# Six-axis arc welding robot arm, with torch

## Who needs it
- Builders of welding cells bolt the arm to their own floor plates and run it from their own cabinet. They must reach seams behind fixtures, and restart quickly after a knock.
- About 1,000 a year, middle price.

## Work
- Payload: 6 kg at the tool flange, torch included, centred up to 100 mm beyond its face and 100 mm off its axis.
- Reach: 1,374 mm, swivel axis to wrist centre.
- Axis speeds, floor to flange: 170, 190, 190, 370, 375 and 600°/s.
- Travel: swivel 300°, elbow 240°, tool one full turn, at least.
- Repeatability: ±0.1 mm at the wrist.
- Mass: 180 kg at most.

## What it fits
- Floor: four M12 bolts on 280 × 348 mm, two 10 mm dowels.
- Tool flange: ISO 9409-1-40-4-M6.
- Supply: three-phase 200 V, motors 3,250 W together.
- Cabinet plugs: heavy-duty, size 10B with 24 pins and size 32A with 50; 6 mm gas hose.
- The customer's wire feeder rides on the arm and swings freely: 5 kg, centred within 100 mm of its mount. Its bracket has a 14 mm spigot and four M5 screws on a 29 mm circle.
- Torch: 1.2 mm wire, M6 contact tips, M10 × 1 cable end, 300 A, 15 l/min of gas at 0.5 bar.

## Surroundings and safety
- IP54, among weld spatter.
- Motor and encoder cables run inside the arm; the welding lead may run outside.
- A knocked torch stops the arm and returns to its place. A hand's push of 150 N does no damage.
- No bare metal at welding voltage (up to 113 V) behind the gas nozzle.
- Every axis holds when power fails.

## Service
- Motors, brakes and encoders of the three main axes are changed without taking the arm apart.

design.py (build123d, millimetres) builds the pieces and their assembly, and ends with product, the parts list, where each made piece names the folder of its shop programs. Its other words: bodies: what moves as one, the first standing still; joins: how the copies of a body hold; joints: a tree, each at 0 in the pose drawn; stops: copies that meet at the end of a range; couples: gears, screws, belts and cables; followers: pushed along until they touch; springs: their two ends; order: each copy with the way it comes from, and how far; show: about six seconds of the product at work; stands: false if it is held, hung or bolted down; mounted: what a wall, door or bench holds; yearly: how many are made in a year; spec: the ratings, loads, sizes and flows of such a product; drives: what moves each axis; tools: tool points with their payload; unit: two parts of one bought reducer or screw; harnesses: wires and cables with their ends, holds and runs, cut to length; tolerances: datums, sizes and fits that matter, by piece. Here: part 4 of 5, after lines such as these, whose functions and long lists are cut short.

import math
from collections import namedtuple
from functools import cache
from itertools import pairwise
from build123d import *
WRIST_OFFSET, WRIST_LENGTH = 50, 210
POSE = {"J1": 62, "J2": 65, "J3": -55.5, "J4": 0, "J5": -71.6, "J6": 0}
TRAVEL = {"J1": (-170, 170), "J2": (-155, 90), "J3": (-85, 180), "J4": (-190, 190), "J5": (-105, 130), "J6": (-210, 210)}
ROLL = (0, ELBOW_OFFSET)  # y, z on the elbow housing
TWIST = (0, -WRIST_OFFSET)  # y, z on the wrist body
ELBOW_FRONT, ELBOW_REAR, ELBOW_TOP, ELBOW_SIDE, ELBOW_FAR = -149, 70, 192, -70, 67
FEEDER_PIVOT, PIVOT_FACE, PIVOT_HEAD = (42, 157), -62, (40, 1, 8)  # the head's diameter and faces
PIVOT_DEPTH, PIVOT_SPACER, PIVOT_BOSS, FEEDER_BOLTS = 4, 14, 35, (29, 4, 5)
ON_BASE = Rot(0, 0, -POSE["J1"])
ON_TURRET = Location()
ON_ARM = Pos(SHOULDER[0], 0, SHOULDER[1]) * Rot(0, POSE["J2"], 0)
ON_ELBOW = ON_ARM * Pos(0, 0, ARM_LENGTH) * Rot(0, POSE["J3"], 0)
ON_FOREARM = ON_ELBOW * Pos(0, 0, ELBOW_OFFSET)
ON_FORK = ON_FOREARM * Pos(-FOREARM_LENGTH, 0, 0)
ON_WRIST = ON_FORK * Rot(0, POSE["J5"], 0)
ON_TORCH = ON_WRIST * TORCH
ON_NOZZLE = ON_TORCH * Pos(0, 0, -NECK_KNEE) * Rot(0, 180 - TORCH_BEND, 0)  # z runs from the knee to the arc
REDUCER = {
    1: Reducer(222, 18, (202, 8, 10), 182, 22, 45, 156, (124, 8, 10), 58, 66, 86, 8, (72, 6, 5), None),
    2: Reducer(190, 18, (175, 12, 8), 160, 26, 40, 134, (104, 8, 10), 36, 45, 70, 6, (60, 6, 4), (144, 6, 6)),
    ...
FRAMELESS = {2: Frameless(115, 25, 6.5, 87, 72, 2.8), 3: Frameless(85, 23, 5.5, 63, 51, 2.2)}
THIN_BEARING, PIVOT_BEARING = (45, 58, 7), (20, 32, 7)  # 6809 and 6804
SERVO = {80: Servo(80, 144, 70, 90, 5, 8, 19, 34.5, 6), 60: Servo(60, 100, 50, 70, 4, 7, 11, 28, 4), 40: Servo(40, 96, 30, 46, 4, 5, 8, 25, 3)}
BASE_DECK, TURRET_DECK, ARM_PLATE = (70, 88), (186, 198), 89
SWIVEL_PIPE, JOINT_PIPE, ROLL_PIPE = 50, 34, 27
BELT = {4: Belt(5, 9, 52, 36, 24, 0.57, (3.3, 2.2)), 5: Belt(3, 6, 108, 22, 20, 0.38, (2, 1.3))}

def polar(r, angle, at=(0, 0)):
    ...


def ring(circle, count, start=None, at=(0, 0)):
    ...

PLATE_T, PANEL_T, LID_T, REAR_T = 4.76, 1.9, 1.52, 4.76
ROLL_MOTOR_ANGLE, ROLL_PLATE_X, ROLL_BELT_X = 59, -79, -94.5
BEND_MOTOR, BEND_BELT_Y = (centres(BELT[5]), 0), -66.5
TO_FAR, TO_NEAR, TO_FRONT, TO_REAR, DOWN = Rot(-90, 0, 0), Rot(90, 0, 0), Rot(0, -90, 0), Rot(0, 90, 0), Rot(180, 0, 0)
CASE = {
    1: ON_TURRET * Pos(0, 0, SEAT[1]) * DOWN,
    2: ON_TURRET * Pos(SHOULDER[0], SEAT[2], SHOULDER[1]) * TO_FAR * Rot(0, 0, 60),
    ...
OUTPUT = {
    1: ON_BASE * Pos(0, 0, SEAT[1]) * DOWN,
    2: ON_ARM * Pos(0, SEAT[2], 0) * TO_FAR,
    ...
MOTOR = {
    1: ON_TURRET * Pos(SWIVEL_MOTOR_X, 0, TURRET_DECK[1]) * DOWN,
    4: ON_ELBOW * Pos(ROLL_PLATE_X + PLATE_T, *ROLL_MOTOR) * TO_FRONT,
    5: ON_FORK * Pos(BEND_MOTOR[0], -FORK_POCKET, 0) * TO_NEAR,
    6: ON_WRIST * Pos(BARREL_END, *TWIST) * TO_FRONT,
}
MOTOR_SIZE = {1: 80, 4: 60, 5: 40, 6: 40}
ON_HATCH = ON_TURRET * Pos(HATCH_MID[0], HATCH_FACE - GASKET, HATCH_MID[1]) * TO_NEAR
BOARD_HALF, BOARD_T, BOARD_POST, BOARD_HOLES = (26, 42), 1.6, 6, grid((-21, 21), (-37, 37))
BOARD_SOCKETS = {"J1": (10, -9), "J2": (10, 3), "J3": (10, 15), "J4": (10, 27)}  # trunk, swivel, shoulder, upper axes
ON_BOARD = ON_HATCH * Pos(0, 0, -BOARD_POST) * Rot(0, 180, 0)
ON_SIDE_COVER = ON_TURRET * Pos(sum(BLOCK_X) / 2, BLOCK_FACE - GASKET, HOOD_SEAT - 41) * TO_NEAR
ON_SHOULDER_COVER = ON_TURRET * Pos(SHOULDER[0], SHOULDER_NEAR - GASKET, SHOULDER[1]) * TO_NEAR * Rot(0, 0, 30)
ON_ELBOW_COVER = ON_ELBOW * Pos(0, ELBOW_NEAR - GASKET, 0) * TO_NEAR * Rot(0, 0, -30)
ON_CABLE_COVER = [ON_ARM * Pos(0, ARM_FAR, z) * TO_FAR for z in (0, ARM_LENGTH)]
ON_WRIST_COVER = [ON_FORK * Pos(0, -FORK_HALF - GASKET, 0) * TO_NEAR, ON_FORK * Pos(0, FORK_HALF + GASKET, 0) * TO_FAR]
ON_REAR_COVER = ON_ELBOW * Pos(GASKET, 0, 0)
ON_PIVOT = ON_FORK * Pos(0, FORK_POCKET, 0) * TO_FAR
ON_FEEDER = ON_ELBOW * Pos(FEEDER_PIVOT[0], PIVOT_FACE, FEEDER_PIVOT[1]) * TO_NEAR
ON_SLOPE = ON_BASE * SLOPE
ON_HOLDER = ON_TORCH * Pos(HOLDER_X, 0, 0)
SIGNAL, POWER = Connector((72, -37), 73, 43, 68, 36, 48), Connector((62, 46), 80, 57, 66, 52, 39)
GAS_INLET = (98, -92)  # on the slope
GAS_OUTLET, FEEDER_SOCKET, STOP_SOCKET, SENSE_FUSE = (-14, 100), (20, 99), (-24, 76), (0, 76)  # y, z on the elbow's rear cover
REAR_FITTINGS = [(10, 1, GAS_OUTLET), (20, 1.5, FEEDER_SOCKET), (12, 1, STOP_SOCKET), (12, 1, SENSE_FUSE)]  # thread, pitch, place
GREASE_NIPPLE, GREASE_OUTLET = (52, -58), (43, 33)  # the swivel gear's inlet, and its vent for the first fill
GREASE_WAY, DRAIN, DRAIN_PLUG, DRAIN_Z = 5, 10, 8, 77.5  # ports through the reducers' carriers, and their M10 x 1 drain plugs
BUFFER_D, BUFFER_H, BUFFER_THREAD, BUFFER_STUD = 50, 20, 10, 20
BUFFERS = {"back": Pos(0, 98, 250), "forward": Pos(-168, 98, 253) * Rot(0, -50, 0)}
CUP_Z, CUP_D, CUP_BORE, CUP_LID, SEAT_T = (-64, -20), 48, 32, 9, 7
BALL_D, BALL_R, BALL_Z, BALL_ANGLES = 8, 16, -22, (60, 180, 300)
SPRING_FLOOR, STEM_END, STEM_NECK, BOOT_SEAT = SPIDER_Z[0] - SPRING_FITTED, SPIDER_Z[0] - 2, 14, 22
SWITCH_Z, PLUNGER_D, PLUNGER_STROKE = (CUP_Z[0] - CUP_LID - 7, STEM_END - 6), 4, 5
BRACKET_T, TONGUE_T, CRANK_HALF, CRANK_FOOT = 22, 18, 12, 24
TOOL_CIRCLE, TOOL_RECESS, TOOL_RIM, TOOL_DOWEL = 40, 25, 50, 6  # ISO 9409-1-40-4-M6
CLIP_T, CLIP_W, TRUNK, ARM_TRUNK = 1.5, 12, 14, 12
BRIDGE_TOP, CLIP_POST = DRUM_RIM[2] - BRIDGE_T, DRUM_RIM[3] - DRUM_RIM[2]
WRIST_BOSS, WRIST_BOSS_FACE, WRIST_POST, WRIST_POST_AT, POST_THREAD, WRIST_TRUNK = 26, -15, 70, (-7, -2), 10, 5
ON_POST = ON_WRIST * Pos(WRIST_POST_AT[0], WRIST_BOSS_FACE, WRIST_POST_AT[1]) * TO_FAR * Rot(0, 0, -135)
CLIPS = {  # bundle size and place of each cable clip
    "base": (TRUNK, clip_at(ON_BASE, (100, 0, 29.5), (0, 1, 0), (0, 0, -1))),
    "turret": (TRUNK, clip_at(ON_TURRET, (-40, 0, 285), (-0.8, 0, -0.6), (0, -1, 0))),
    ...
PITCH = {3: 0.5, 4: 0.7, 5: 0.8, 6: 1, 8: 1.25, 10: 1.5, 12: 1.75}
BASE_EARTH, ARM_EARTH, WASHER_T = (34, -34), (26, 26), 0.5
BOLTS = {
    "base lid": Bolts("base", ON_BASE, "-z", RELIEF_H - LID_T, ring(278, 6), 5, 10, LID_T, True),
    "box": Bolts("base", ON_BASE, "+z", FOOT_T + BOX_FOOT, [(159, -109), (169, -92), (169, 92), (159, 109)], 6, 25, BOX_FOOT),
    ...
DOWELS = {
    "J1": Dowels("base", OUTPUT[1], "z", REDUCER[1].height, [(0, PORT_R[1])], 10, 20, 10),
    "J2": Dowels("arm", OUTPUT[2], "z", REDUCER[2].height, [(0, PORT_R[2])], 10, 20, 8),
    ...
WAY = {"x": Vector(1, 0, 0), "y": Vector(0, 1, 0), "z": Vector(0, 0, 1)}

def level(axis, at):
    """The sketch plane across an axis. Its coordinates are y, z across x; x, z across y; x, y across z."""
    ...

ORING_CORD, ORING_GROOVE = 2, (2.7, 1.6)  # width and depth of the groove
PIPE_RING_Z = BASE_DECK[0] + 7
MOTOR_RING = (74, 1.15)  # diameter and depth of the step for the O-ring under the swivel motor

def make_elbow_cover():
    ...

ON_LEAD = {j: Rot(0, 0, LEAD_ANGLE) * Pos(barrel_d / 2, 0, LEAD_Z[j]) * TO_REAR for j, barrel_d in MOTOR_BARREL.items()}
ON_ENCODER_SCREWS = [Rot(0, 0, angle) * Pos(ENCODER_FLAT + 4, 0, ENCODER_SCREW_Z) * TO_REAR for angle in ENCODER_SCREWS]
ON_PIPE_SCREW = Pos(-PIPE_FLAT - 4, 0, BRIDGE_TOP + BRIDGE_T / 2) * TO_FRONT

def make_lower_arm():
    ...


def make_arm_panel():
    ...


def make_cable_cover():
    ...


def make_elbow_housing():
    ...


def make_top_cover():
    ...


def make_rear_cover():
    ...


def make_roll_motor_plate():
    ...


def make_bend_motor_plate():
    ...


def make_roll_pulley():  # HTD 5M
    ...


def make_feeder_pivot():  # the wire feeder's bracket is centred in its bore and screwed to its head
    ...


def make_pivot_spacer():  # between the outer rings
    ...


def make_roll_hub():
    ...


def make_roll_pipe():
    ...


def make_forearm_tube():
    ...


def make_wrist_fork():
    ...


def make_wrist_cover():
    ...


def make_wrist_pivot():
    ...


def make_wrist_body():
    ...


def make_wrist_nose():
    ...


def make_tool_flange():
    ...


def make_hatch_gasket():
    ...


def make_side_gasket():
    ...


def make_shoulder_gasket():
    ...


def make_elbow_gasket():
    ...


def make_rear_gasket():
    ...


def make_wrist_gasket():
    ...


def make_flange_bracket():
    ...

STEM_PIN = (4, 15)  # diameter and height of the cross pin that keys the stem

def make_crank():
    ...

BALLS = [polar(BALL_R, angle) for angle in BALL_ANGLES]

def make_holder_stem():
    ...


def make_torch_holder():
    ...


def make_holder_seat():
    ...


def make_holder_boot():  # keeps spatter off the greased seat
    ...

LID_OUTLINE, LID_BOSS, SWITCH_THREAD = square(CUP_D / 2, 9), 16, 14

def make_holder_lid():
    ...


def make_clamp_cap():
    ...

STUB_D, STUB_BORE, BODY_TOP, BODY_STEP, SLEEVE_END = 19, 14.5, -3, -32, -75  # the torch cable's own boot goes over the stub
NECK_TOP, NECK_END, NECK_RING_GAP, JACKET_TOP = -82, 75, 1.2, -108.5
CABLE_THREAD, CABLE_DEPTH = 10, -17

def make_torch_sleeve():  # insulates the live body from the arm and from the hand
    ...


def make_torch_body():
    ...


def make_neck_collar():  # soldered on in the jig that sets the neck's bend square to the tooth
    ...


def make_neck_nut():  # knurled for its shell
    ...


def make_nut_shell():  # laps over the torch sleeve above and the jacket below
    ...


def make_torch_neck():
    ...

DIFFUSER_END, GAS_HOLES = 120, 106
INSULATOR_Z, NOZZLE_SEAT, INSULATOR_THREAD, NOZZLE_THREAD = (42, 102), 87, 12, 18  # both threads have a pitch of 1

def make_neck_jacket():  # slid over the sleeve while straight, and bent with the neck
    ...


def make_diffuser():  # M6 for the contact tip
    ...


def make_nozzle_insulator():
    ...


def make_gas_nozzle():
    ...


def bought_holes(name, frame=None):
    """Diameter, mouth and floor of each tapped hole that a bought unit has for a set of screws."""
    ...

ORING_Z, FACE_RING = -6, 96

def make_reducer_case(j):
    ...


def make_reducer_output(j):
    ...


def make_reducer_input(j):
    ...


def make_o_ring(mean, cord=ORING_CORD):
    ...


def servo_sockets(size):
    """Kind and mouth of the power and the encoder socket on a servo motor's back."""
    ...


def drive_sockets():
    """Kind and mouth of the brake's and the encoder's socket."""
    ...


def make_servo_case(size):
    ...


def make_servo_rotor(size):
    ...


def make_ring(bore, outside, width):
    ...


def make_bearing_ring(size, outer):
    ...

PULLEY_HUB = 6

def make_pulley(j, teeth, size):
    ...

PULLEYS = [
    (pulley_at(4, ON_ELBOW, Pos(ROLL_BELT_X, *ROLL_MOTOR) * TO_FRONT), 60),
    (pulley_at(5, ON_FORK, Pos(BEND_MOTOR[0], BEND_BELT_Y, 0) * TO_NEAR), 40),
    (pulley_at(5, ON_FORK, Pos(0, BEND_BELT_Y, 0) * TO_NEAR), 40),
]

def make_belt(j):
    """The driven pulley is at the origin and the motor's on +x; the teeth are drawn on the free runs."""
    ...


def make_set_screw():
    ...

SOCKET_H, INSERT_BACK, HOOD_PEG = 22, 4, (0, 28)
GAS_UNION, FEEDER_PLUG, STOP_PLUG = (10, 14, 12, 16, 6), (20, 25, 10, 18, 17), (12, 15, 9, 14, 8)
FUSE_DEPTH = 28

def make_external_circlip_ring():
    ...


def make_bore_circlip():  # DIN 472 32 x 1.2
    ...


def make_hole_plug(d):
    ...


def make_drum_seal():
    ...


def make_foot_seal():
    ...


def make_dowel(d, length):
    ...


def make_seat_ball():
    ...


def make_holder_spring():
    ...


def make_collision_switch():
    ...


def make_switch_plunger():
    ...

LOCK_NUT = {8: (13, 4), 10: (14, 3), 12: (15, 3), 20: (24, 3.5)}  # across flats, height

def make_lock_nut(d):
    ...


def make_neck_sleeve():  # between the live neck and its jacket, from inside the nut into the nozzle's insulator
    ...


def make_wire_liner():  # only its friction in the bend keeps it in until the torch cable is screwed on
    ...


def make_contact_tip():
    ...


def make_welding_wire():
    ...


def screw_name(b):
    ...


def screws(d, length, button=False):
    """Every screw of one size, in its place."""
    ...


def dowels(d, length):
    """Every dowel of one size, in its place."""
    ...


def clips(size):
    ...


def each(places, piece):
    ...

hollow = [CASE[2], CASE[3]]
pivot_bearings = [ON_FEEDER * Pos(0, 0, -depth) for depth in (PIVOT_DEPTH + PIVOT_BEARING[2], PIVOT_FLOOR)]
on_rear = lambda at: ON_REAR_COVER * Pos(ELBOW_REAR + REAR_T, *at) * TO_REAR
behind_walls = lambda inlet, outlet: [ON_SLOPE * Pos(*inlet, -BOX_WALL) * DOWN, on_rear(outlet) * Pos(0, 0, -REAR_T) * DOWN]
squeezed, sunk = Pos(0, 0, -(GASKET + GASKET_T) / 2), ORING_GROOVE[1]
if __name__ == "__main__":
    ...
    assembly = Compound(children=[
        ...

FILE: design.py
        ON_ARM * make_lower_arm(),  # Lower arm-1
        ON_ARM * make_arm_panel(),  # Arm panel-1
        *each(ON_CABLE_COVER, make_cable_cover()),  # Cable cover
        ON_ELBOW * make_elbow_housing(),  # Elbow housing-1
        ON_ELBOW_COVER * make_elbow_cover(),  # Elbow cover-1
        ON_ELBOW * make_top_cover(),  # Top cover-1
        ON_REAR_COVER * make_rear_cover(),  # Rear cover-1
        ON_FEEDER * make_feeder_pivot(),  # Feeder pivot-1
        *each(pivot_bearings, make_bearing_ring(PIVOT_BEARING, False)),  # Bearing 6804 inner
        *each(pivot_bearings, make_bearing_ring(PIVOT_BEARING, True)),  # Bearing 6804 outer
        pivot_bearings[1] * Pos(0, 0, -1.25) * make_external_circlip_ring(),  # Circlip-1
        pivot_bearings[1] * Pos(0, 0, PIVOT_BEARING[2]) * make_pivot_spacer(),  # Pivot spacer-1
        ON_FEEDER * Pos(0, 0, -PIVOT_DEPTH) * make_bore_circlip(),  # Bore circlip-1
        ON_FEEDER * Pos(0, 0, PIVOT_HEAD[2]) * make_hole_plug(14),  # Hole plug-1
        CASE[4] * make_reducer_case(4),  # J4 reducer case-1
        OUTPUT[4] * make_reducer_output(4),  # J4 reducer output-1
        CASE[4] * make_reducer_input(4),  # J4 reducer input-1
        CASE[4] * make_roll_pulley(),  # Roll pulley-1
        CASE[4] * make_roll_hub(),  # Roll hub-1
        CASE[4] * make_roll_pipe(),  # Roll pipe-1
        ON_ELBOW * make_roll_motor_plate(),  # Roll motor plate-1
        MOTOR[4] * make_servo_case(60),  # Servo 60 case-1
        MOTOR[4] * make_servo_rotor(60),  # Servo 60 rotor-1
        PULLEYS[0][0] * make_pulley(4, BELT[4].driver, 60),  # Roll motor pulley-1
        ON_ELBOW * Location(level("x", ROLL_BELT_X)) * Pos(*ROLL) * Rot(0, 0, ROLL_MOTOR_ANGLE) * make_belt(4),  # Roll belt-1
        ON_FOREARM * make_forearm_tube(),  # Forearm tube-1
        ON_FORK * make_wrist_fork(),  # Wrist fork-1
        *each(ON_WRIST_COVER, make_wrist_cover()),  # Wrist cover
        ON_PIVOT * make_wrist_pivot(),  # Wrist pivot-1
        ON_FORK * make_bend_motor_plate(),  # Bend motor plate-1
        *each([MOTOR[5], MOTOR[6]], make_servo_case(40)),  # Servo 40 case
        *each([MOTOR[5], MOTOR[6]], make_servo_rotor(40)),  # Servo 40 rotor
        PULLEYS[1][0] * make_pulley(5, BELT[5].driver, 40),  # Bend motor pulley-1
        PULLEYS[2][0] * make_pulley(5, BELT[5].driven, 40),  # Bend pulley-1
        *each([on * Pos(-SERVO[size].shaft / 2 - 4, 0, PULLEY_HUB / 2) * TO_FRONT for on, size in PULLEYS], make_set_screw()),  # Set screw
        *each([on * screw for on in hollow for screw in ON_ENCODER_SCREWS], make_set_screw()),  # Set screw
        *each([on * ON_PIPE_SCREW for on in hollow], make_set_screw()),  # Set screw
        ON_FORK * Pos(0, BEND_BELT_Y, 0) * TO_NEAR * make_belt(5),  # Bend belt-1
        CASE[5] * make_reducer_case(5),  # J5 reducer case-1
        OUTPUT[5] * make_reducer_output(5),  # J5 reducer output-1
        CASE[5] * make_reducer_input(5),  # J5 reducer input-1
        ON_WRIST * make_wrist_body(),  # Wrist body-1
        CASE[6] * make_wrist_nose(),  # Wrist nose-1
        CASE[6] * make_reducer_case(6),  # J6 reducer case-1
        OUTPUT[6] * make_reducer_output(6),  # J6 reducer output-1
        CASE[6] * make_reducer_input(6),  # J6 reducer input-1
        OUTPUT[6] * make_tool_flange(),  # Tool flange-1
        ON_WRIST * Pos(7 - WRIST_LENGTH, 0, TWIST[1] + TOOL_CIRCLE / 2) * TO_FRONT * make_dowel(TOOL_DOWEL, 14),  # Flange dowel-1
        ON_WRIST * make_flange_bracket(),  # Flange bracket-1
        ON_WRIST * make_crank(),  # Crank-1
        ON_HOLDER * make_holder_stem(),  # Holder stem-1
        ON_TORCH * make_torch_holder(),  # Torch holder-1
        ON_HOLDER * Pos(0, -CRANK_HALF, STEM_PIN[1]) * TO_FAR * make_dowel(STEM_PIN[0], 2 * CRANK_HALF),  # Stem pin-1
        *each([ON_HOLDER * Pos(*at, BALL_Z) for at in BALLS], make_seat_ball()),  # Seat ball
        ON_HOLDER * make_holder_seat(),  # Holder seat-1
        ON_HOLDER * make_holder_boot(),  # Holder boot-1
        ON_HOLDER * Pos(0, 0, SPRING_FLOOR) * make_holder_spring(),  # Holder spring-1
        ON_HOLDER * make_holder_lid(),  # Holder lid-1
        ON_HOLDER * make_collision_switch(),  # Collision switch-1
        ON_HOLDER * make_switch_plunger(),  # Switch plunger-1
        ON_HOLDER * Pos(0, 0, CUP_Z[0] - CUP_LID) * DOWN * make_lock_nut(8),  # Switch nut-1
        ON_TORCH * make_clamp_cap(),  # Clamp cap-1
        ON_TORCH * make_torch_sleeve(),  # Torch sleeve-1
        ON_TORCH * make_torch_body(),  # Torch body-1
        ON_TORCH * make_neck_collar(),  # Neck collar-1
        ON_TORCH * make_neck_nut(),  # Neck nut-1
        ON_TORCH * make_nut_shell(),  # Nut shell-1
        ON_TORCH * make_torch_neck(),  # Torch neck-1
        ON_TORCH * make_neck_jacket(),  # Neck jacket-1
        ON_NOZZLE * make_diffuser(),  # Diffuser-1
        ON_NOZZLE * make_nozzle_insulator(),  # Nozzle insulator-1
        ON_NOZZLE * make_gas_nozzle(),  # Gas nozzle-1
        ON_NOZZLE * make_contact_tip(),  # Contact tip-1
        ON_NOZZLE * make_welding_wire(),  # Welding wire-1
        ON_BASE * Pos(*BASE_EARTH, BASE_DECK[0]) * DOWN * make_ring(4.3, 8, WASHER_T),  # Lock washer-1
        ON_ARM * Pos(ARM_EARTH[0], ARM_PLATE, ARM_EARTH[1]) * TO_FAR * make_ring(4.3, 8, WASHER_T),  # Lock washer-2
        ON_TORCH * make_neck_sleeve(),  # Neck sleeve-1
        ON_TORCH * make_wire_liner(),  # Wire liner-1
        ON_TORCH * Pos(0, 0, NECK_TOP + NECK_RING_GAP / 2) * make_o_ring(14, 1.5),  # Neck O-ring-1
        ON_BASE * Pos(0, 0, PIPE_RING_Z) * make_o_ring(SWIVEL_PIPE - sunk),  # Pipe O-ring-1
        OUTPUT[1] * Pos(0, 0, REDUCER[1].height - sunk / 2) * make_o_ring(FACE_RING),  # Face O-ring-1
        ON_TURRET * Pos(*GREASE_OUTLET, TURRET_DECK[1]) * make_ring(6.2, 10, 1),  # Sealing ring-1
        MOTOR[1] * Pos(0, 0, MOTOR_RING[1] / 2) * make_o_ring(SERVO[80].spigot + 1.5, 1.5),  # Motor O-ring-1
        ON_BASE * make_drum_seal(),  # Drum seal-1
        ON_BASE * make_foot_seal(),  # Foot seal-1
        ON_HATCH * squeezed * make_hatch_gasket(),  # Hatch gasket-1
        ON_SIDE_COVER * squeezed * make_side_gasket(),  # Side gasket-1
        ON_SHOULDER_COVER * squeezed * make_shoulder_gasket(),  # Shoulder gasket-1
        ON_ELBOW_COVER * squeezed * make_elbow_gasket(),  # Elbow gasket-1
        ON_REAR_COVER * Location(level("x", ELBOW_REAR)) * squeezed * make_rear_gasket(),  # Rear gasket-1
        *each([on * squeezed for on in ON_WRIST_COVER], make_wrist_gasket()),  # Wrist gasket
        *each(behind_walls(GAS_INLET, GAS_OUTLET), make_lock_nut(10)),  # Lock nut M10
        *each([on_rear(at) * Pos(0, 0, -REAR_T) * DOWN for at in (STOP_SOCKET, SENSE_FUSE)], make_lock_nut(12)),  # Lock nut M12
        on_rear(FEEDER_SOCKET) * Pos(0, 0, -REAR_T) * DOWN * make_lock_nut(20),  # Lock nut M20-1
        *dowels(4, 10),  # Guide pin
        *dowels(5, 12),  # Dowel 5x12
        *dowels(8, 20),  # Dowel 8x20
        *dowels(10, 20),  # Dowel 10x20
        *clips(WRIST_TRUNK),  # Clip 5
        *clips(6.5),  # Clip 6.5
        *clips(ARM_TRUNK),  # Clip 12
        *clips(TRUNK),  # Clip 14
        *screws(3, 10),  # Screw M3x10
        *screws(3, 12),  # Screw M3x12
        *screws(3, 16),  # Screw M3x16
        *screws(4, 8),  # Screw M4x8
        *screws(4, 10),  # Screw M4x10
        *screws(4, 12),  # Screw M4x12
        *screws(4, 16),  # Screw M4x16
        *screws(4, 20),  # Screw M4x20
        *screws(4, 30),  # Screw M4x30
        *screws(4, 35),  # Screw M4x35
        *screws(4, 40),  # Screw M4x40
        *screws(5, 12),  # Screw M5x12
        *screws(5, 14),  # Screw M5x14
        *screws(5, 16),  # Screw M5x16
        *screws(5, 20),  # Screw M5x20
        *screws(5, 25),  # Screw M5x25
        *screws(6, 10),  # Screw M6x10
        *screws(6, 16),  # Screw M6x16
        *screws(6, 25),  # Screw M6x25
        *screws(8, 18),  # Screw M8x18
        *screws(8, 25),  # Screw M8x25
        *screws(8, 35),  # Screw M8x35
        *screws(8, 40),  # Screw M8x40
        *screws(10, 30),  # Screw M10x30
        *screws(10, 35),  # Screw M10x35
        *screws(3, 6, button=True),  # Button screw M3x6
        *screws(3, 16, button=True),  # Button screw M3x16
        *screws(4, 10, button=True),  # Button screw M4x10
        *screws(4, 12, button=True),  # Button screw M4x12
        *screws(5, 10, button=True),  # Button screw M5x10
        *screws(5, 12, button=True),  # Button screw M5x12
    ])


# ================================================================ the product
GREEN, GREEN_PLASTIC = "#46a84b paint", "#46a84b plastic"
CAST, BAR = "aluminium A356", "aluminium 6061-T6"  # the foundry treats the links to T6 before machining
MADE = {
    **{name: ("cast iron", GREEN) for name in ("Base", "Turret")},
    **{name: (CAST, GREEN) for name in ("Connector box", "Lower arm", "Elbow housing", "Forearm tube", "Wrist fork", "Wrist body", "Shoulder cover", "Elbow cover", "Wrist cover")},
    **{name: ("ABS V0", GREEN_PLASTIC) for name in ("Hood", "Top cover", "Cable cover")},
    **{name: (BAR, GREEN) for name in ("Hatch cover", "Side cover", "Wrist nose", "Flange bracket", "Crank", "Torch holder", "Holder lid", "Clamp cap")},
    **{name: ("aluminium 5052-H32", GREEN) for name in ("Arm panel", "Rear cover")},
    **{name: ("steel DC01", "zinc steel") for name in ("Base lid", "Roll motor plate", "Bend motor plate", "Clip bridge")},
    **{name: (BAR, "aluminium") for name in ("Shoulder motor housing", "Elbow motor housing", "Roll pulley", "Pivot spacer")},
    **{name: ("steel C45", "blackened steel") for name in ("Shoulder rotor shaft", "Elbow rotor shaft", "Swivel pipe", "Wrist pivot")},
    **{name: ("case-hardening steel 16MnCr5", "bright steel") for name in ("Pinion", "Centre gear")},
    **{name: ("acetal (POM)", "white plastic") for name in ("Joint pipe", "Roll pipe")},
    **{name: ("steel C45", GREEN) for name in ("Roll hub", "Tool flange", "Feeder pivot")},
    **{f"{name} gasket": ("rubber NBR", "black rubber") for name in ("Hatch", "Side", "Shoulder", "Elbow", "Rear", "Wrist")},
    **{name: ("brass C360", "brass") for name in ("Neck collar", "Diffuser", "Torch body", "Neck nut")},
    "Torch sleeve": ("phenolic laminate", GREEN_PLASTIC),
    "Torch neck": ("copper", "copper"),
    "Gas nozzle": ("copper", GREEN),
    "Holder stem": ("alloy steel 42CrMo4", GREEN),
    "Holder seat": ("bearing steel 100Cr6", GREEN),
    "Holder boot": ("silicone", GREEN_PLASTIC),
    "Holder spring": ("spring steel", "blackened steel"),
    "Battery board": ("FR4", "green"),
    "Shoulder bridge": ("steel DC01", "zinc steel"),
    "Nut shell": ("phenolic laminate", GREEN_PLASTIC),
    "Neck jacket": ("stainless steel 304", GREEN),
}
REDUCER_SOLD = {  # name, and grams of case, output and input
    1: ("cycloidal reducer, hollow unit 50C, 33 to 1, 490 N m, bore 58, angular contact output bearings, sealed at output", (8500, 5500, 600)),
    2: ("cycloidal reducer, hollow unit 190, 121 to 1, 412 N m, bore 36, angular contact output bearings, sealed at output and at both ends of the input", (6200, 3500, 500)),
    3: ("cycloidal reducer, hollow unit 145, 121 to 1, 245 N m, bore 36, angular contact output bearings, sealed at output and at both ends of the input", (3400, 1900, 450)),
    4: ("strain wave reducer 115 with hollow input shaft, 50 to 1, 39 N m, bore 29, crossed roller output", (1428, 420, 200)),
    5: ("strain wave reducer, flat unit 20, 100 to 1, 28 N m, crossed roller output, input shaft 8", (370, 260, 20)),
    6: ("strain wave reducer, short unit 17, 50 to 1, 11 N m, crossed roller output, input bore 8", (280, 120, 60)),
}
RATIO = {1: 33, 2: 121, 3: 121, 4: -50, 5: -100, 6: -50}
SERVO_SOLD = {
    80: ("AC servo motor 80 mm, 200 V 1000 W, 3.18 N m, 5.7 A, to 5000 rpm, with shaft oil seal, 24 V spring brake and 17 bit multi-turn encoder", (3000, 700)),
    60: ("AC servo motor 60 mm, 200 V 200 W, 0.64 N m, 1.5 A, to 6000 rpm, with 24 V spring brake and 17 bit multi-turn encoder", (1050, 250)),
    40: ("AC servo motor 40 mm, 200 V 100 W, 0.32 N m, 1.1 A, to 7000 rpm, with 24 V spring brake and 17 bit multi-turn encoder", (540, 110)),
}
FRAMELESS_SOLD = {
    2: ("frameless torque motor 115 x 25, bore 72, 4.3 N m, wound for 200 V 1200 W, 6.5 A, with leads", (549, 370)),
    3: ("frameless torque motor 85 x 23, bore 51, 2.4 N m, wound for 200 V 650 W, 3.8 A, with leads", (291, 170)),
}


def place(on, *point):
    return [round(c, 3) for c in (on * Pos(*point)).position]


def heading(on, *way):
    return [round(c, 6) for c in (on * Pos(*way)).position - on.position]


def cut_thread(d, a, b, male=False, pitch=None, at=(0, 0)):
    return {"male": male, "d": d, "pitch": pitch or PITCH[d], "from": [*at, a], "to": [*at, b]}


def threads_for(*names):
    return [{"male": False, "d": d, "pitch": PITCH[d], "from": list(mouth), "to": list(floor)} for name in names if name in BOLTS for d, mouth, floor in bought_holes(name)]


def bought(name, material, finish, grams, threads=(), **more):
    return {"bought": name, "material": material, "finish": finish, "grams": grams, **({"threads": list(threads)} if threads else {}), **more}


def pulley_sold(name, grams, size):
    r = SERVO[size].shaft / 2
    return bought(name, "aluminium 6061", "aluminium", grams, [{"male": False, "d": 3, "pitch": 0.5, "from": [-r - 4.5, 0, PULLEY_HUB / 2], "to": [-r, 0, PULLEY_HUB / 2]}])


pieces = {name: {"folder": name.lower().replace(" ", "_"), "material": material, "finish": finish} for name, (material, finish) in MADE.items()}
pieces["Torch body"]["threads"] = [cut_thread(24, -75, -89, True, 1.5), cut_thread(CABLE_THREAD, BODY_TOP, CABLE_DEPTH + 2, False, 1)]
pieces["Neck nut"]["threads"] = [cut_thread(24, -77, -92, False, 1.5)]
pieces["Diffuser"]["threads"] = [cut_thread(INSULATOR_THREAD, NECK_END, 98, True, 1), cut_thread(6, DIFFUSER_END, DIFFUSER_END - 10)]
pieces["Holder lid"]["threads"] = [cut_thread(8, CUP_Z[0] - CUP_LID, CUP_Z[0] - CUP_LID + SWITCH_THREAD, False, 1)]
insulator_threads = [cut_thread(INSULATOR_THREAD, NECK_END, INSULATOR_Z[1], False, 1), cut_thread(NOZZLE_THREAD, NOZZLE_SEAT + 2, INSULATOR_Z[1], True, 1)]
pieces["Gas nozzle"]["threads"] = [cut_thread(NOZZLE_THREAD, NOZZLE_SEAT + 2.5, INSULATOR_Z[1] + 3, False, 1)]
for (d, pitch, _), grams in zip(REAR_FITTINGS, (2.3, 5.5, 2.1)):
    pieces[f"Lock nut M{d}"] = bought(f"thin lock nut M{d} x {pitch} for panel fittings", "brass", "nickel", grams, [cut_thread(d, 0, LOCK_NUT[d][1], False, pitch)])
for j, (name, grams) in REDUCER_SOLD.items():
    for part, mass, holes in zip(("case", "output", "input"), grams, (f"J{j} housing", f"J{j} output", f"J{j} input")):
        pieces[f"J{j} reducer {part}"] = bought(name, "alloy steel", "grey steel" if part == "case" else "bright steel", mass, threads_for(holes))
for j in FRAMELESS:
    pieces[f"J{j} reducer seal"] = bought(REDUCER_SOLD[j][0], "rubber FKM", "black rubber", 12)
for size, (name, grams) in SERVO_SOLD.items():
    pieces[f"Servo {size} case"] = bought(name, "aluminium", "black paint", grams[0])
    pieces[f"Servo {size} rotor"] = bought(name, "steel", "bright steel", grams[1], [cut_thread(5, SERVO[80].reach, SERVO[80].reach - 12)] * (size == 80))
for j, (name, grams) in FRAMELESS_SOLD.items():
    pieces[f"J{j} stator"] = bought(name, "electrical steel", "copper", grams[0])
    pieces[f"J{j} rotor"] = bought(name, "steel", "grey steel", grams[1])
for name, sold, grams in (("Signal", "heavy-duty connector size 10B, 24 pins 10 A, housing with levers, insert and hood", (110, 50, 190)), ("Power", "heavy-duty connector size 32A, 50 pins 10 A 250 V, housing with levers, insert and hood", (150, 90, 300))):
    for part, mass in zip(("socket", "insert", "hood"), grams):
        pieces[f"{name} {part}"] = bought(sold, *(("PC", "grey plastic") if part == "insert" else ("aluminium", GREEN)), mass)
for side, grams in (("inner", 15), ("outer", 25)):
    pieces[f"Bearing 6809 {side}"] = bought("ball bearing 6809-2RS C3, 45 x 58 x 7", "bearing steel", "bright steel", grams)
for side, grams in (("inner", 7), ("outer", 11)):
    pieces[f"Bearing 6804 {side}"] = bought("ball bearing 6804-2RS, 20 x 32 x 7", "bearing steel", "bright steel", grams)
pieces |= {screw_name(b): {"bought": f"{'ISO7380' if b.button else 'ISO4762'} M{b.d}x{b.length}"} for b in BOLTS.values()}
for name in ("hood", "hatch", "side cover", "shoulder cover", "tube root", "tube collar", "wrist cover 1", "nose", "crank", "stem clamp", "holder seat", "holder lid", "torch clamp"):
    pieces[screw_name(BOLTS[name])]["finish"] = GREEN  # heads that show are painted with the arm
pieces |= {f"J{j} O-ring": bought(f"O-ring {REDUCER[j].body - 4} x {ORING_CORD}, NBR", "rubber NBR", "black rubber", 2) for j in (1, 2, 3)}
pieces |= {f"Clip {size}": bought(f"nylon P-clip {size} mm, 12 wide, M4", "PA6", "black plastic", 2) for size, _ in CLIPS.values()}
BRAKE_SOLD, ENCODER_SOLD = "spring-applied brake 5 N m, 24 V 14 W, hollow, bore 44, 96 x 18", "hollow-shaft absolute encoder, 17 bit multi-turn, 5 V, bore 40, 88 x 10, set-screw hub"
SWITCH_SOLD = "precision plunger switch M8 x 1, 24 V 20 mA, normally closed, opens at 0.15 mm, stroke 5 mm, with two-core lead"
pieces |= {
    "Brake body": bought(BRAKE_SOLD, "steel", "zinc steel", 620),
    "Brake disc": bought(BRAKE_SOLD, "steel", "grey steel", 80),
    "Encoder body": bought(ENCODER_SOLD, "aluminium", "black paint", 90),
    "Encoder ring": bought(ENCODER_SOLD, "steel", "bright steel", 80, [{"male": False, "d": 3, "pitch": PITCH[3], "from": place(on, 0, 0, 0.5), "to": place(on, 0, 0, -3.5)} for on in ON_ENCODER_SCREWS]),
    "Roll motor pulley": pulley_sold("timing pulley HTD 5M, 24 teeth, 9 mm belt, bore 11, keyway", 35, 60),
    "Bend motor pulley": pulley_sold("timing pulley HTD 3M, 20 teeth, 6 mm belt, bore 8, keyway", 8, 40),
    "Bend pulley": pulley_sold("timing pulley HTD 3M, 22 teeth, 6 mm belt, bore 8, keyway", 10, 40),
    "Roll belt": bought("timing belt round-tooth 5 mm, 9 wide, endless, 260 long, 52 teeth", "rubber", "black rubber", 9, flexible=True),
    "Bend belt": bought("timing belt round-tooth 3 mm, 6 wide, endless, 324 long, 108 teeth", "rubber", "black rubber", 4, flexible=True),
    "Set screw": {"bought": "ISO4026 M3x4"},
    "Flange dowel": {"bought": "ISO2338 6x14"},
    "Guide pin": {"bought": "ISO2338 4x10"},
    "Stem pin": {"bought": "ISO2338 4x24"},
    **{f"Dowel {size}": {"bought": f"ISO2338 {size}"} for size in ("5x12", "8x20", "10x20")},
    "Swivel stop pin": {"bought": "ISO2338 20x65"},
    "Elbow stop pin": {"bought": "ISO2338 16x45", "finish": GREEN},
    "Swivel stop sleeve": bought("urethane sleeve 20 x 24 x 16, 95 Shore A", "TPU", "black rubber", 2.8),
    "Elbow stop sleeve": bought("urethane sleeve 16 x 24 x 13, 95 Shore A", "TPU", GREEN_PLASTIC, 4),
    **{f"Washer {size}": {"bought": f"ISO7089 {size}"} for size in ("M8", "M10")},
    "Seat ball": bought("bearing ball 8 mm, grade 10, 100Cr6", "bearing steel", "bright steel", 2.1),
    "Drain plug": bought("socket plug DIN906 M10 x 1", "steel", GREEN, 4, [cut_thread(DRAIN, 0, -DRAIN_PLUG, True, 1)]),
    "End washer": bought("shaft end washer 5.5 x 24 x 2", "steel", "blackened steel", 7),
    "Lip seal": bought("rotary shaft seal 50 x 72 x 8, type A, nbr", "rubber NBR", "black rubber", 25),
    "Grease nipple": bought("grease nipple DIN71412 A M6", "steel", "zinc steel", 3, [cut_thread(6, 0, -5.5, True)]),
    "Eye bolt": bought("eye bolt DIN580 M10, 230 kg, steel C15E", "steel", GREEN, 110, [cut_thread(10, 0, -17, True)]),
    "Buffer": bought("urethane buffer 50 x 20, 95 Shore A, on a steel plate with an M10 stud", "TPU", GREEN_PLASTIC, 85, [cut_thread(BUFFER_THREAD, 0, -BUFFER_STUD, True)]),
    "Board standoff": bought("hexagon standoff M3 x 6, male and female", "brass", "brass", 1.3, [cut_thread(3, 0, -4, True), cut_thread(3, BOARD_POST, 0.8)]),
    "Clip post": bought(f"hexagon standoff M5 x {CLIP_POST}, male and female", "steel", "zinc steel", 7, [cut_thread(5, 0, -8, True), cut_thread(5, CLIP_POST, CLIP_POST - 9)]),
    "Wrist post": bought(f"hexagon standoff M4 x {WRIST_POST}, male and female", "steel", "zinc steel", 25, [cut_thread(4, 0, -8, True), cut_thread(4, WRIST_POST, WRIST_POST - 9)]),
    "Gas union": bought("push-in bulkhead union 6 mm, M10 x 1", "brass", GREEN, 16, [cut_thread(10, 0, -GAS_UNION[2], True, 1)]),
    "Feeder socket": bought("round panel socket, 6 pins 10 A 250 V, solder cups, M20 x 1.5", "brass", "nickel", 45, [cut_thread(20, 0, -FEEDER_PLUG[2], True, 1.5)]),
    "Stop socket": bought("panel socket M12, 4 pins 4 A 250 V", "brass", "nickel", 14, [cut_thread(12, 0, -STOP_PLUG[2], True, 1)]),
    "Fuse holder": bought("sealed panel fuse holder M12 x 1, with ceramic fuse F 0.5 A 250 V", "PBT", "black plastic", 6, [cut_thread(12, 0, -11, True, 1)]),
    "Lead grommet": bought("push-in cable grommet for an 8 mm hole, bore 5", "silicone", "black rubber", 0.4),
    "Port O-ring": bought("O-ring 12 x 2, NBR", "rubber NBR", "black rubber", 0.2),
    "Circlip": bought("shaft circlip DIN 471 20 x 1.2, groove 19 x 1.3", "spring steel", "blackened steel", 1.308),
    "Bore circlip": bought("bore circlip DIN 472 32 x 1.2, groove 33.7 x 1.3", "spring steel", "blackened steel", 2.2),
    **{name: bought("ribbed hole plug 14 mm", "TPE", GREEN_PLASTIC, 1.2) for name in ("Hole plug", "Box plug")},
    "Motor O-ring": bought("O-ring 70 x 1.5, NBR", "rubber NBR", "black rubber", 0.5),
    "Sealing ring": bought("sealing ring DIN7603 A 6 x 10 x 1", "copper", "copper", 0.4),
    "Pipe O-ring": bought("O-ring 46 x 2, NBR", "rubber NBR", "black rubber", 0.6),
    "Face O-ring": bought("O-ring 94 x 2, NBR", "rubber NBR", "black rubber", 1.2),
    "Neck O-ring": bought("O-ring 12.5 x 1.5, FKM", "rubber FKM", "black rubber", 0.2),
    "Drum seal": bought("self-adhesive NBR foam strip 6 x 3, closed cell", "foam", "black rubber", 1.5),
    "Foot seal": bought("self-adhesive NBR foam strip 15 x 3, closed cell", "foam", "black rubber", 1.6),
    "Neck sleeve": bought("PTFE tube, 5/8 inch bore, wall 0.8, 260 C", "PTFE", "white plastic", 20, flexible=True),

    "Wire liner": bought("MIG neck liner, coiled steel, 4 x 1.6, for 1.2 wire", "steel", "bright steel", 24, flexible=True),
    "Collision switch": bought(SWITCH_SOLD, "brass", "nickel", 13, [cut_thread(8, *SWITCH_Z, True, 1)]),
    "Switch plunger": bought(SWITCH_SOLD, "steel", "bright steel", 1.5),
    "Lock washer": bought("serrated lock washer DIN6798 A 4.3", "spring steel", "zinc steel", 0.14),
    "Switch nut": {"bought": "ISO4035 M8x1"},
    "Contact tip": bought("MIG contact tip M6 x 32 for 1.2 wire", "copper", "copper", 10, [cut_thread(6, DIFFUSER_END, DIFFUSER_END - 7, True)]),
    "Nozzle insulator": bought("MIG nozzle insulator 350 A, glass-bonded mica, 450 C", "glass-bonded mica", GREEN_PLASTIC, 23, insulator_threads),
    "Welding wire": bought("welding wire ER70S-6, 1.2 mm", "steel", "copper", 0.8, prop=True),
}

SCREWS, counted = {}, {}  # the copies of each set of screws
for name, b in BOLTS.items():
    first = counted.get(screw_name(b), 0)
    counted[screw_name(b)] = first + len(b.points)
    SCREWS[name] = [f"{screw_name(b)}-{first + k + 1}" for k in range(len(b.points))]
CLIP = {name: f"Clip {size}-{[n for n in CLIPS if CLIPS[n][0] == size].index(name) + 1}" for name, (size, _) in CLIPS.items()}
PINS = {}  # the copies of each set of dowels
for name, p in DOWELS.items():
    piece = "Guide pin" if p.d == 4 else f"Dowel {p.d}x{p.length}"
    first = counted.get(piece, 0)
    counted[piece] = first + len(p.points)
    PINS[name] = ", ".join(f"{piece}-{first + k + 1}" for k in range(len(p.points)))


def named(text):
    """Copies from a list of names; a name without a number is the first copy."""
    return [name if name.rpartition("-")[2].isdigit() else name + "-1" for name in text.split(", ")]


def copies(piece, count):
    return ", ".join(f"{piece}-{k + 1}" for k in range(count))


bodies = {
    "base": named("Base, Base lid, Connector box, Swivel pipe, Signal socket, Signal insert, Signal hood, Power socket, Power insert, Power hood, Gas union, Swivel stop pin, Swivel stop sleeve, Lock washer, J1 reducer output, "
                  "Pipe O-ring, Face O-ring, Port O-ring-5, Drum seal, Foot seal, Lock nut M10, Drain plug, " + copies("Box plug", 4)),
    "turret": named("Turret, J1 reducer case, J1 O-ring, Servo 80 case, Lip seal, Grease nipple, Eye bolt, Eye bolt-2, Buffer, Buffer-2, Hood, Hatch cover, Battery board, Side cover, Shoulder cover, "
                    "Board standoff, Board standoff-2, Board standoff-3, Board standoff-4, J2 reducer case, J2 O-ring, Shoulder motor housing, J2 stator, Bearing 6809 outer, Brake body, Encoder body, Shoulder bridge, "
                    "J2 reducer seal, Lead grommet, Joint pipe, Set screw-8, Sealing ring, Motor O-ring, Hatch gasket, Side gasket, Shoulder gasket"),
    "J1 input": named("J1 reducer input, Centre gear"),
    "J1 motor": named("Servo 80 rotor, Pinion, End washer"),
    "arm": named("Lower arm, Arm panel, Cable cover, Cable cover-2, Lock washer-2, J2 reducer output, J3 reducer output, Elbow stop pin, Elbow stop sleeve, "
                 f"J2 reducer seal-2, J3 reducer seal-2, {copies('Port O-ring', 4)}, Grease nipple-2, Grease nipple-3, Drain plug-2, Drain plug-3, {copies('Washer M10', 8)}, {copies('Washer M8', 8)}"),
    "J2 input": named("J2 reducer input, Shoulder rotor shaft, J2 rotor, Bearing 6809 inner, Brake disc, Encoder ring, Set screw-4, Set screw-5"),
    "elbow": named("Elbow housing, Elbow cover, Top cover, Rear cover, Gas union-2, Feeder socket, J3 reducer case, J3 O-ring, Elbow motor housing, J3 stator, Bearing 6809 outer-2, "
                   "Brake body-2, Encoder body-2, Clip post, Clip post-2, Clip bridge, Pivot spacer, Bore circlip, Bearing 6804 outer, Bearing 6804 outer-2, J4 reducer case, Roll motor plate, Servo 60 case, Roll belt, "
                   "J3 reducer seal, Lead grommet-2, Joint pipe-2, Set screw-9, Elbow gasket, Rear gasket, Stop socket, Fuse holder, Lock nut M10-2, Lock nut M12, Lock nut M12-2, Lock nut M20"),
    "J3 input": named("J3 reducer input, Elbow rotor shaft, J3 rotor, Bearing 6809 inner-2, Brake disc-2, Encoder ring-2, Set screw-6, Set screw-7"),
    "feeder pivot": named("Feeder pivot, Bearing 6804 inner, Bearing 6804 inner-2, Circlip, Hole plug"),
    "forearm": named("Forearm tube, J4 reducer output, Roll hub, Roll pipe, Wrist fork, Wrist cover, Wrist cover-2, Wrist pivot, Bearing 6809 inner-3, Bend motor plate, Servo 40 case, Bend belt, J5 reducer case, "
                     "Wrist gasket, Wrist gasket-2"),
    "J4 input": named("J4 reducer input, Roll pulley"),
    "J4 motor": named("Servo 60 rotor, Roll motor pulley, Set screw"),
    "wrist": named("Wrist body, Wrist post, J5 reducer output, Bearing 6809 outer-3, Wrist nose, J6 reducer case, Servo 40 case-2"),
    "J5 input": named("J5 reducer input, Bend pulley, Set screw-3"),
    "J5 motor": named("Servo 40 rotor, Bend motor pulley, Set screw-2"),
    "flange": named("Tool flange, J6 reducer output, Flange dowel, Flange bracket, Crank, Holder stem, Holder boot, Stem pin, " + copies("Seat ball", 3)),
    "J6 input": named("Servo 40 rotor-2, J6 reducer input"),
    "torch": named("Torch holder, Holder seat, Holder spring, Holder lid, Collision switch, Switch nut, Clamp cap, Torch sleeve, Torch body, Neck collar, Neck nut, Torch neck, Diffuser, Nozzle insulator, Gas nozzle, Contact tip, "
                   "Nut shell, Neck jacket, Neck O-ring, Neck sleeve, Wire liner, Welding wire"),
    "plunger": named("Switch plunger"),
}
for name, p in DOWELS.items():
    bodies[p.body] += named(PINS[name])
for name, b in BOLTS.items():
    bodies[b.body] += SCREWS[name]
for name in CLIPS:
    bodies[BOLTS[name + " clip"].body].append(CLIP[name])


def hinge(name, on, moves, frame, way=(0, 0, 1), **more):
    if name in TRAVEL:
        more["range"] = [end - POSE[name] for end in TRAVEL[name]]
    return {"name": name, "type": "hinge", "on": on, "moves": moves, "at": place(frame, 0, 0, 0), "axis": heading(frame, *way), **more}


def put(text, frame=None, way=(0, 0, 1), travel=60):
    """A step of the assembly: these copies come from that way of the frame."""
    step = {"put": [text] if text[0] == "@" else named(text)}
    return step if frame is None else step | {"from": heading(frame, *way), "travel": travel}


def drive_in(name):
    b = BOLTS[name]
    return {"put": SCREWS[name], "from": heading(b.on, *WAY[b.way[1]] * int(b.way[0] + "1")), "travel": b.length + 2}


def lay_in(name):
    """The screws of the forearm tube are laid into their flutes from above and from below."""
    step, b = drive_in(name), BOLTS[name]
    along = [c * step["travel"] for c in step["from"]]
    return [{"put": [copy for copy, (_, z) in zip(step["put"], b.points) if z * side > 0], "path": [along, heading(b.on, 0, 0, 60 * side)]} for side in (1, -1)]


def fit_clip(name, *path):
    """A clip and its screw; path is its way out, in the clip's frame."""
    return [{"put": [CLIP[name]], "path": [heading(CLIPS[name][1], *move) for move in path or [(0, 0, 12)]]}, drive_in(name + " clip")]


def group(name, *steps):
    return {"group": name, "steps": list(steps)}


def reducer(j):
    return f"J{j} reducer case, J{j} reducer output, J{j} reducer input" + f", J{j} reducer seal, J{j} reducer seal-2" * (j in FRAMELESS)


UNDER, FAR, NEAR, FRONT, REAR = (0, 0, -1), (0, 1, 0), (0, -1, 0), (-1, 0, 0), (1, 0, 0)


def hollow_drive(j, name):
    on, k = CASE[j], j - 1
    return [
        group(f"J{j} motor case", put(f"{name} motor housing"), put(f"J{j} stator", on), put(f"Lead grommet-{k}", on * ON_LEAD[j], travel=10)),
        group(f"J{j} drive", put(reducer(j)), put(f"J{j} O-ring", on, UNDER, 30), put(f"{name} rotor shaft", on, UNDER), drive_in(f"J{j} input"), put(f"J{j} rotor", on, UNDER, 90),
              put(f"Bearing 6809 inner-{k}, Bearing 6809 outer-{k}", on, UNDER), put(f"@J{j} motor case", on, UNDER, 100), drive_in(f"J{j} housing"),
              put(f"Brake body-{k}, Brake disc-{k}", on, UNDER), put(f"Encoder body-{k}, Encoder ring-{k}", on, UNDER), drive_in(f"J{j} tail"),
              *[put(f"Set screw-{2 * j + n}", on * screw, travel=6) for n, screw in enumerate(ON_ENCODER_SCREWS)], put(PINS[f"J{j}"], on, travel=15)),
    ]


order = [
    put("Base"), put("Swivel stop pin", ON_BASE, travel=80), put("Swivel stop sleeve", ON_BASE), put("Drain plug", ON_BASE, FRONT, 12),
    group("box", put("Connector box"), put("Gas union", ON_SLOPE, travel=20), {"put": named("Lock nut M10"), "path": [heading(ON_SLOPE, 0, 0, -10), heading(ON_BASE, -180, 0, 20)]},
          put("Drum seal, Foot seal", ON_BASE, FRONT, 90)),
    put("@box", ON_BASE, REAR, 100), drive_in("box") | {"travel": 130}, put(copies("Box plug", 4), ON_BASE, travel=10),
    group("J1 drive", put(reducer(1)), put("J1 O-ring", CASE[1], UNDER, 30), put("Face O-ring, " + PINS["J1"], CASE[1], travel=15), put("Centre gear", CASE[1], UNDER), drive_in("J1 input")),
    group("turret", put("Turret"), put("Lip seal", CASE[1], travel=80), put("@J1 drive", CASE[1], travel=80), drive_in("J1 case"), put("Eye bolt, Eye bolt-2, Buffer", ON_TURRET, travel=25),
          put("Buffer-2", BUFFERS["forward"], travel=25), put("Grease nipple, Sealing ring, Motor O-ring", ON_TURRET, travel=240), drive_in("grease outlet")),
    group("J1 pipe", put("Swivel pipe"), put("Pipe O-ring", ON_BASE, travel=140)),
    put("Port O-ring-5", ON_BASE, travel=80), put("@turret", ON_TURRET, travel=120), drive_in("J1 output"), put("@J1 pipe", ON_BASE, UNDER, 210), drive_in("J1 pipe"),
    put("Lock washer", ON_BASE, UNDER, 20), drive_in("base earth"),
    group("J1 motor", put("Servo 80 case, Servo 80 rotor"), put("Pinion", MOTOR[1]), put("End washer", MOTOR[1]), drive_in("pinion")),
    put("@J1 motor", ON_TURRET, travel=260), drive_in("J1 motor"),
    *hollow_drive(2, "Shoulder"), put("@J2 drive", CASE[2], travel=200), drive_in("J2 case"), put("Shoulder bridge", CASE[2], UNDER), drive_in("J2 bridge"),
    group("arm", put("Lower arm"), put("Elbow stop pin", ON_ARM, NEAR), put("Elbow stop sleeve", ON_ARM, NEAR), put(copies("Port O-ring", 4), ON_ARM, NEAR, 10)),
    put("@arm", CASE[2], travel=130), put(copies("Washer M10", 8), CASE[2], travel=70), drive_in("J2 output"), put("Joint pipe", CASE[2], travel=270), put("Set screw-8", CASE[2] * ON_PIPE_SCREW, travel=10),
    put("Lock washer-2", ON_ARM, FAR, 20), drive_in("arm earth"),
    *hollow_drive(3, "Elbow"),
    group("J4 motor", put("Roll motor plate"), put("Servo 60 case, Servo 60 rotor", MOTOR[4], UNDER), drive_in("J4 motor"), put("Roll motor pulley", MOTOR[4]), put("Set screw", MOTOR[4], FRONT, 8)),
    group("J4 drive", put(reducer(4)), put("Roll pulley", CASE[4], UNDER), drive_in("J4 input")),
    group("elbow", put("Elbow housing"), put("@J3 drive", CASE[3], travel=200), drive_in("J3 case"),
          put("Bearing 6804 inner-2, Bearing 6804 outer-2", ON_FEEDER), put("Pivot spacer", ON_FEEDER), put("Bearing 6804 inner, Bearing 6804 outer", ON_FEEDER), {"put": ["Bore circlip-1"], "in_place": "opened"},
          put("Feeder pivot", ON_FEEDER), {"put": ["Circlip-1"], "in_place": "opened"}, put("Hole plug", ON_FEEDER), put("@J4 drive", CASE[4], travel=80), drive_in("J4 case"),
          put("@J4 motor", ON_ELBOW, travel=130), {"put": ["Roll belt-1"], "in_place": "wound"}, drive_in("J4 plate"),
          put("Clip post, Clip post-2", CASE[3], UNDER, 12), put("Clip bridge", CASE[3], UNDER), drive_in("J3 bridge")),
    put("@elbow", ON_ARM, NEAR, 40), put(copies("Washer M8", 8), CASE[3], travel=70), drive_in("J3 output"), put("Joint pipe-2", CASE[3], travel=270), put("Set screw-9", CASE[3] * ON_PIPE_SCREW, travel=10),
    put("Grease nipple-2, Grease nipple-3, Drain plug-2, Drain plug-3", ON_ARM, FAR, 70),
    put("Roll hub", CASE[4]), drive_in("J4 output"), put("Roll pipe", CASE[4], travel=110), put(PINS["root"], CASE[4], travel=10), put("Forearm tube", CASE[4]), *lay_in("tube root"),
    group("J5 drive", put(reducer(5)), put("Bend pulley", ON_FORK, NEAR), put("Set screw-3", ON_FORK, FRONT, 8)),
    group("J5 motor", put("Bend motor plate"), put("Servo 40 case, Servo 40 rotor", ON_FORK, FAR), drive_in("J5 motor"), put("Bend motor pulley", ON_FORK, NEAR), put("Set screw-2", ON_FORK, FRONT, 8)),
    group("wrist", put("Wrist fork"), put("Wrist body", ON_FORK, FRONT, 150), put("@J5 drive", ON_FORK, NEAR), drive_in("J5 case"), drive_in("J5 output"),
          put("Bearing 6809 inner-3, Bearing 6809 outer-3", ON_PIVOT), put("Wrist pivot", ON_PIVOT), drive_in("wrist pivot"), put("Wrist post", ON_POST, travel=90),
          put("@J5 motor", ON_FORK, NEAR, 120), drive_in("J5 plate"), {"put": ["Bend belt-1"], "in_place": "wound"}, put(PINS["collar"], ON_FORK, REAR, 10)),
    put("@wrist", ON_FORK, FRONT), *lay_in("tube collar"),
    # the harnesses are drawn in here, and clamped untwisted with each axis at the middle of its travel
    *fit_clip("base"), *fit_clip("turret", (0, 0, 30), (40, 0, 0), (0, 0, 200)), *fit_clip("shoulder"), *fit_clip("shoulder coil"), *fit_clip("arm low"), *fit_clip("arm high"),
    *fit_clip("elbow coil"), *fit_clip("elbow"), *fit_clip("roll", (0, 0, 2), (12, 0, 0), (0, 0, 90)), *fit_clip("bend"),
    group("J6 drive", put("Wrist nose"), put(reducer(6), CASE[6]), drive_in("J6 case"), put("Servo 40 case-2, Servo 40 rotor-2", CASE[6], UNDER), drive_in("J6 motor"),
          put(PINS["J6"], CASE[6], travel=10), put("Tool flange", CASE[6]), drive_in("J6 output"), put("Flange dowel", CASE[6], travel=15)),
    # the twist motor is plugged outside the barrel; its leads are then drawn back through the pivot, coiled and clamped
    put("@J6 drive", CASE[6], travel=110), drive_in("nose"), *fit_clip("wrist"),
    put("Signal socket, Signal insert", ON_SLOPE), drive_in("signal socket"), put("Power socket, Power insert", ON_SLOPE), drive_in("power socket"),
    put("Base lid", ON_BASE, UNDER, 20), drive_in("base lid"), put("Signal hood, Power hood", ON_SLOPE, travel=20),
    put("Shoulder gasket", ON_SHOULDER_COVER, travel=100), put("Shoulder cover", ON_SHOULDER_COVER, travel=100), drive_in("shoulder cover"),
    put("Elbow gasket", ON_ELBOW_COVER), put("Elbow cover", ON_ELBOW_COVER), drive_in("elbow cover"),
    group("hatch", put("Hatch cover"), put("Board standoff, Board standoff-2, Board standoff-3, Board standoff-4", ON_BOARD, travel=10), put("Battery board", ON_BOARD), drive_in("board")),
    put("Hatch gasket", ON_HATCH), put("@hatch", ON_HATCH), drive_in("hatch"),
    put("Side gasket", ON_SIDE_COVER, travel=20), put("Side cover", ON_SIDE_COVER, travel=20), drive_in("side cover"), put("Hood", ON_TURRET, travel=80), drive_in("hood"),
    put("Arm panel", ON_ARM, NEAR, 15), drive_in("arm panel"), put("Cable cover, Cable cover-2", ON_ARM, FAR), drive_in("cable cover 1"), drive_in("cable cover 2"),
    group("rear cover", put("Rear cover"), put("Gas union-2, Feeder socket, Stop socket, Fuse holder", ON_ELBOW, REAR, 30), put("Lock nut M10-2, Lock nut M12, Lock nut M12-2, Lock nut M20", ON_ELBOW, FRONT, 30)),
    put("Rear gasket", ON_ELBOW, REAR), put("@rear cover", ON_ELBOW, REAR), drive_in("rear cover"), put("Top cover", ON_ELBOW), drive_in("top cover"),
    put("Wrist gasket", ON_FORK, NEAR), put("Wrist cover", ON_FORK, NEAR), drive_in("wrist cover 1"),
    put("Wrist gasket-2", ON_FORK, FAR), put("Wrist cover-2", ON_FORK, FAR), drive_in("wrist cover 2"),
    group("bracket", put("Flange bracket"), put(PINS["crank"], ON_WRIST, FRONT, 10), put("Crank", ON_WRIST, FRONT), drive_in("crank")),
    put("@bracket", ON_WRIST, FRONT, 30), drive_in("bracket"),
    group("stem", put("Holder stem"), put(copies("Seat ball", 3), ON_TORCH)),
    group("holder", put("Torch holder"), put(PINS["sleeve"], ON_TORCH, FRONT, 20), put("@stem", ON_TORCH), put("Holder seat", ON_TORCH), drive_in("holder seat"), put("Holder boot", ON_TORCH),
          put("Holder spring", ON_TORCH, UNDER), put("Holder lid", ON_TORCH, UNDER), drive_in("holder lid"), put("Collision switch, Switch plunger", ON_TORCH, UNDER), put("Switch nut", ON_TORCH, UNDER)),
    put("@holder", ON_TORCH, UNDER, 30), put("Stem pin", ON_TORCH, NEAR, 30), drive_in("stem clamp"),
    group("neck tube", put("Torch neck"), put("Neck nut", ON_TORCH), put("Neck collar", ON_TORCH), put("Diffuser", ON_NOZZLE)),
    # sleeve, shell and jacket go on over the diffuser when both seams are cold; the neck is bent after that
    group("neck", put("@neck tube"), {"put": ["Neck sleeve-1"], "in_place": "threaded"}, *[{"put": [copy], "along": "Neck sleeve-1"} for copy in ("Nut shell-1", "Neck jacket-1")],
          put("Nozzle insulator", ON_NOZZLE, travel=90), put("Contact tip", ON_NOZZLE), put("Gas nozzle", ON_NOZZLE, travel=70)),
    group("torch", put("Torch body"), put("Torch sleeve", ON_TORCH, travel=90), put("Neck O-ring", ON_TORCH, UNDER, 20), put("@neck", ON_TORCH, UNDER),
          {"put": ["Wire liner-1"], "in_place": "threaded"}, put("Welding wire", ON_NOZZLE, travel=90)),
    put("@torch", ON_TORCH, FRONT), put("Clamp cap", ON_TORCH, FRONT), drive_in("torch clamp"),
]

joins = [
    *[[*named(pair), "press"] for pair in (
        "Lip seal, Turret", "Bearing 6809 inner, Shoulder rotor shaft", "Bearing 6809 inner-2, Elbow rotor shaft", "Bearing 6809 outer-3, Wrist body", "Bearing 6804 outer, Elbow housing",
        "Bearing 6804 outer-2, Elbow housing", "Hole plug, Feeder pivot", "Flange dowel, Tool flange", "Stem pin, Crank", "Holder boot, Holder stem", "Torch sleeve, Torch body",
        "Nut shell, Neck nut", "Lead grommet, Shoulder motor housing", "Lead grommet-2, Elbow motor housing",
        "Swivel stop pin, Base", "Swivel stop sleeve, Swivel stop pin", "Elbow stop pin, Lower arm", "Elbow stop sleeve, Elbow stop pin")],
    *[[copy, *named(piece), "press"] for many, piece in (
        (copies("Seat ball", 3), "Holder stem"), (copies("Box plug", 4), "Connector box"), *[(PINS[f"J{j}"], f"J{j} reducer output") for j in (1, 2, 3, 6)],
        (PINS["root"], "Roll hub"), (PINS["collar"], "Wrist fork"), (PINS["crank"], "Flange bracket"), (PINS["sleeve"], "Torch holder")) for copy in named(many)],
    [*named("Roll pipe, Roll hub"), "snap"],
    *[[*named(pair), "glue"] for pair in (
        "J2 stator, Shoulder motor housing", "J2 rotor, Shoulder rotor shaft", "J3 stator, Elbow motor housing", "J3 rotor, Elbow rotor shaft",
        "Drum seal, Connector box", "Foot seal, Connector box")],
    *[[*named(f"{name} hood, {name} socket"), "snap"] for name in ("Signal", "Power")],  # levers swing over the hoods' pegs
    [*named("Neck collar, Torch neck"), "solder"],  # tin-silver, which leaves the tube hard at its root
    [*named("Diffuser, Torch neck"), "solder"],  # silver-brazed by flame
    *[[*named(pair), "clamp"] for pair in ("Holder stem, Crank", "Torch sleeve, Clamp cap")],
]

# Wiring. Amplifiers, contactors and the two-channel stop circuit, which cuts the drives and the brake supply, are in the cabinet.
#   Three-phase 200 V from one amplifier an axis, 6.5 A at most: power connector to each motor, with its own earth.
#   24 V from a 5 A supply, by one 1 A output an axis: power connector to each brake; all six together take 3.6 A at most.
#   5 V, 0.6 A, and one twisted RS-485 pair an axis: signal connector to the battery board, and on to each encoder with the 3.6 V backup.
#   Each screen's drain wire (FG) has a pin in every plug; the board bonds them to the turret, and the signal connector to the cabinet's earth.
#   Feeder motor 24 V 2 A, gas valve and shielding gas pass from the base to the elbow's rear cover, whose feeder socket bears 250 V and 10 A.
#   Arc voltage sense, 113 V at most and 10 mA: feeder socket, a 0.5 A fuse beside it, and 600 V wire to the power connector's last pin.
#   Collision switch, 24 V 20 mA, normally closed in the stop circuit: signal connector to a socket of its own in the rear cover, and on beside the torch cable to the holder.
#   The wire feeder and its torch cable aren't part of this robot. The welding lead reaches the feeder outside the arm, beside the wire conduit.
def plug(copy, on, kind, mouth):
    return {"on": copy, "by": kind, "at": place(on * mouth, 0, 0, 0), "out": heading(on * mouth, 0, 0, 1), "row": heading(on * mouth, 1, 0, 0)}


def wall_end(copy, on, by, depth, **more):
    return {"on": copy, "by": by, "at": place(on, 0, 0, -depth), "out": heading(on, *UNDER), **more}


def hold(on, at, along, **more):
    return {"at": place(on, *at), "along": heading(on, *along), **more}


def via(on, *points):
    return [place(on, *point) for point in points]


REAR_FACE = ON_REAR_COVER * Pos(ELBOW_REAR + REAR_T, 0, 0)


def solder_cups(copy, at, depth, circle, count):
    on = REAR_FACE * Pos(0, *at) * TO_REAR
    return wall_end(copy, on, "solder", depth, pins={str(k): place(on, *pin, -depth) for k, pin in enumerate(ring(circle, count), 1)})


ends = {
    "power": wall_end("Power socket-1", ON_SLOPE * Pos(*POWER.at), "heavy-duty 50", -INSERT_BACK, drawn="Power insert-1", amps=10, fitted_in_place=True),
    "signal": wall_end("Signal socket-1", ON_SLOPE * Pos(*SIGNAL.at), "heavy-duty 24", -INSERT_BACK, drawn="Signal insert-1", amps=10, fitted_in_place=True),
    "gas in": wall_end("Gas union-1", ON_SLOPE * Pos(*GAS_INLET), "fitting", GAS_UNION[2]),
    "gas out": wall_end("Gas union-2", REAR_FACE * Pos(0, *GAS_OUTLET) * TO_REAR, "fitting", GAS_UNION[2]),
    "feeder": solder_cups("Feeder socket-1", FEEDER_SOCKET, FEEDER_PLUG[2], 10, 6),
    "stop": solder_cups("Stop socket-1", STOP_SOCKET, STOP_PLUG[2], 5, 4),
    "fuse": solder_cups("Fuse holder-1", SENSE_FUSE, FUSE_DEPTH, 7, 2),
    "base earth": {"on": SCREWS["base earth"][0], "by": "ring M4", "at": place(ON_BASE, *BASE_EARTH, BASE_DECK[0] - WASHER_T), "out": heading(ON_BASE, *polar(1, -45), 0), "row": heading(ON_BASE, *UNDER)},
    "arm earth": {"on": SCREWS["arm earth"][0], "by": "ring M4", "at": place(ON_ARM, ARM_EARTH[0], ARM_PLATE + WASHER_T, ARM_EARTH[1]), "out": heading(ON_ARM * TO_NEAR, *polar(1, 45), 0), "row": heading(ON_ARM, *FAR)},
    **{f"board {ref}": {"board": "Battery board-1", "ref": ref} for ref in BOARD_SOCKETS},
}
for j, copy in ((1, "Servo 80 case-1"), (4, "Servo 60 case-1"), (5, "Servo 40 case-1"), (6, "Servo 40 case-2")):
    for end, mouth in zip(("motor", "encoder"), servo_sockets(MOTOR_SIZE[j])):
        ends[f"{end} {j}"] = plug(copy, MOTOR[j], *mouth)
for j in FRAMELESS:
    for end, copy, mouth in zip(("brake", "encoder"), (f"Brake body-{j - 1}", f"Encoder body-{j - 1}"), drive_sockets()):
        ends[f"{end} {j}"] = plug(copy, CASE[j], *mouth)

# The stators' own leads end in a latching plug pair, 600 V 9 A, that lies in the open at the drum's rim.
STATOR_LEADS, stator_ends = {2: "Shoulder motor leads", 3: "Elbow motor leads"}, {}
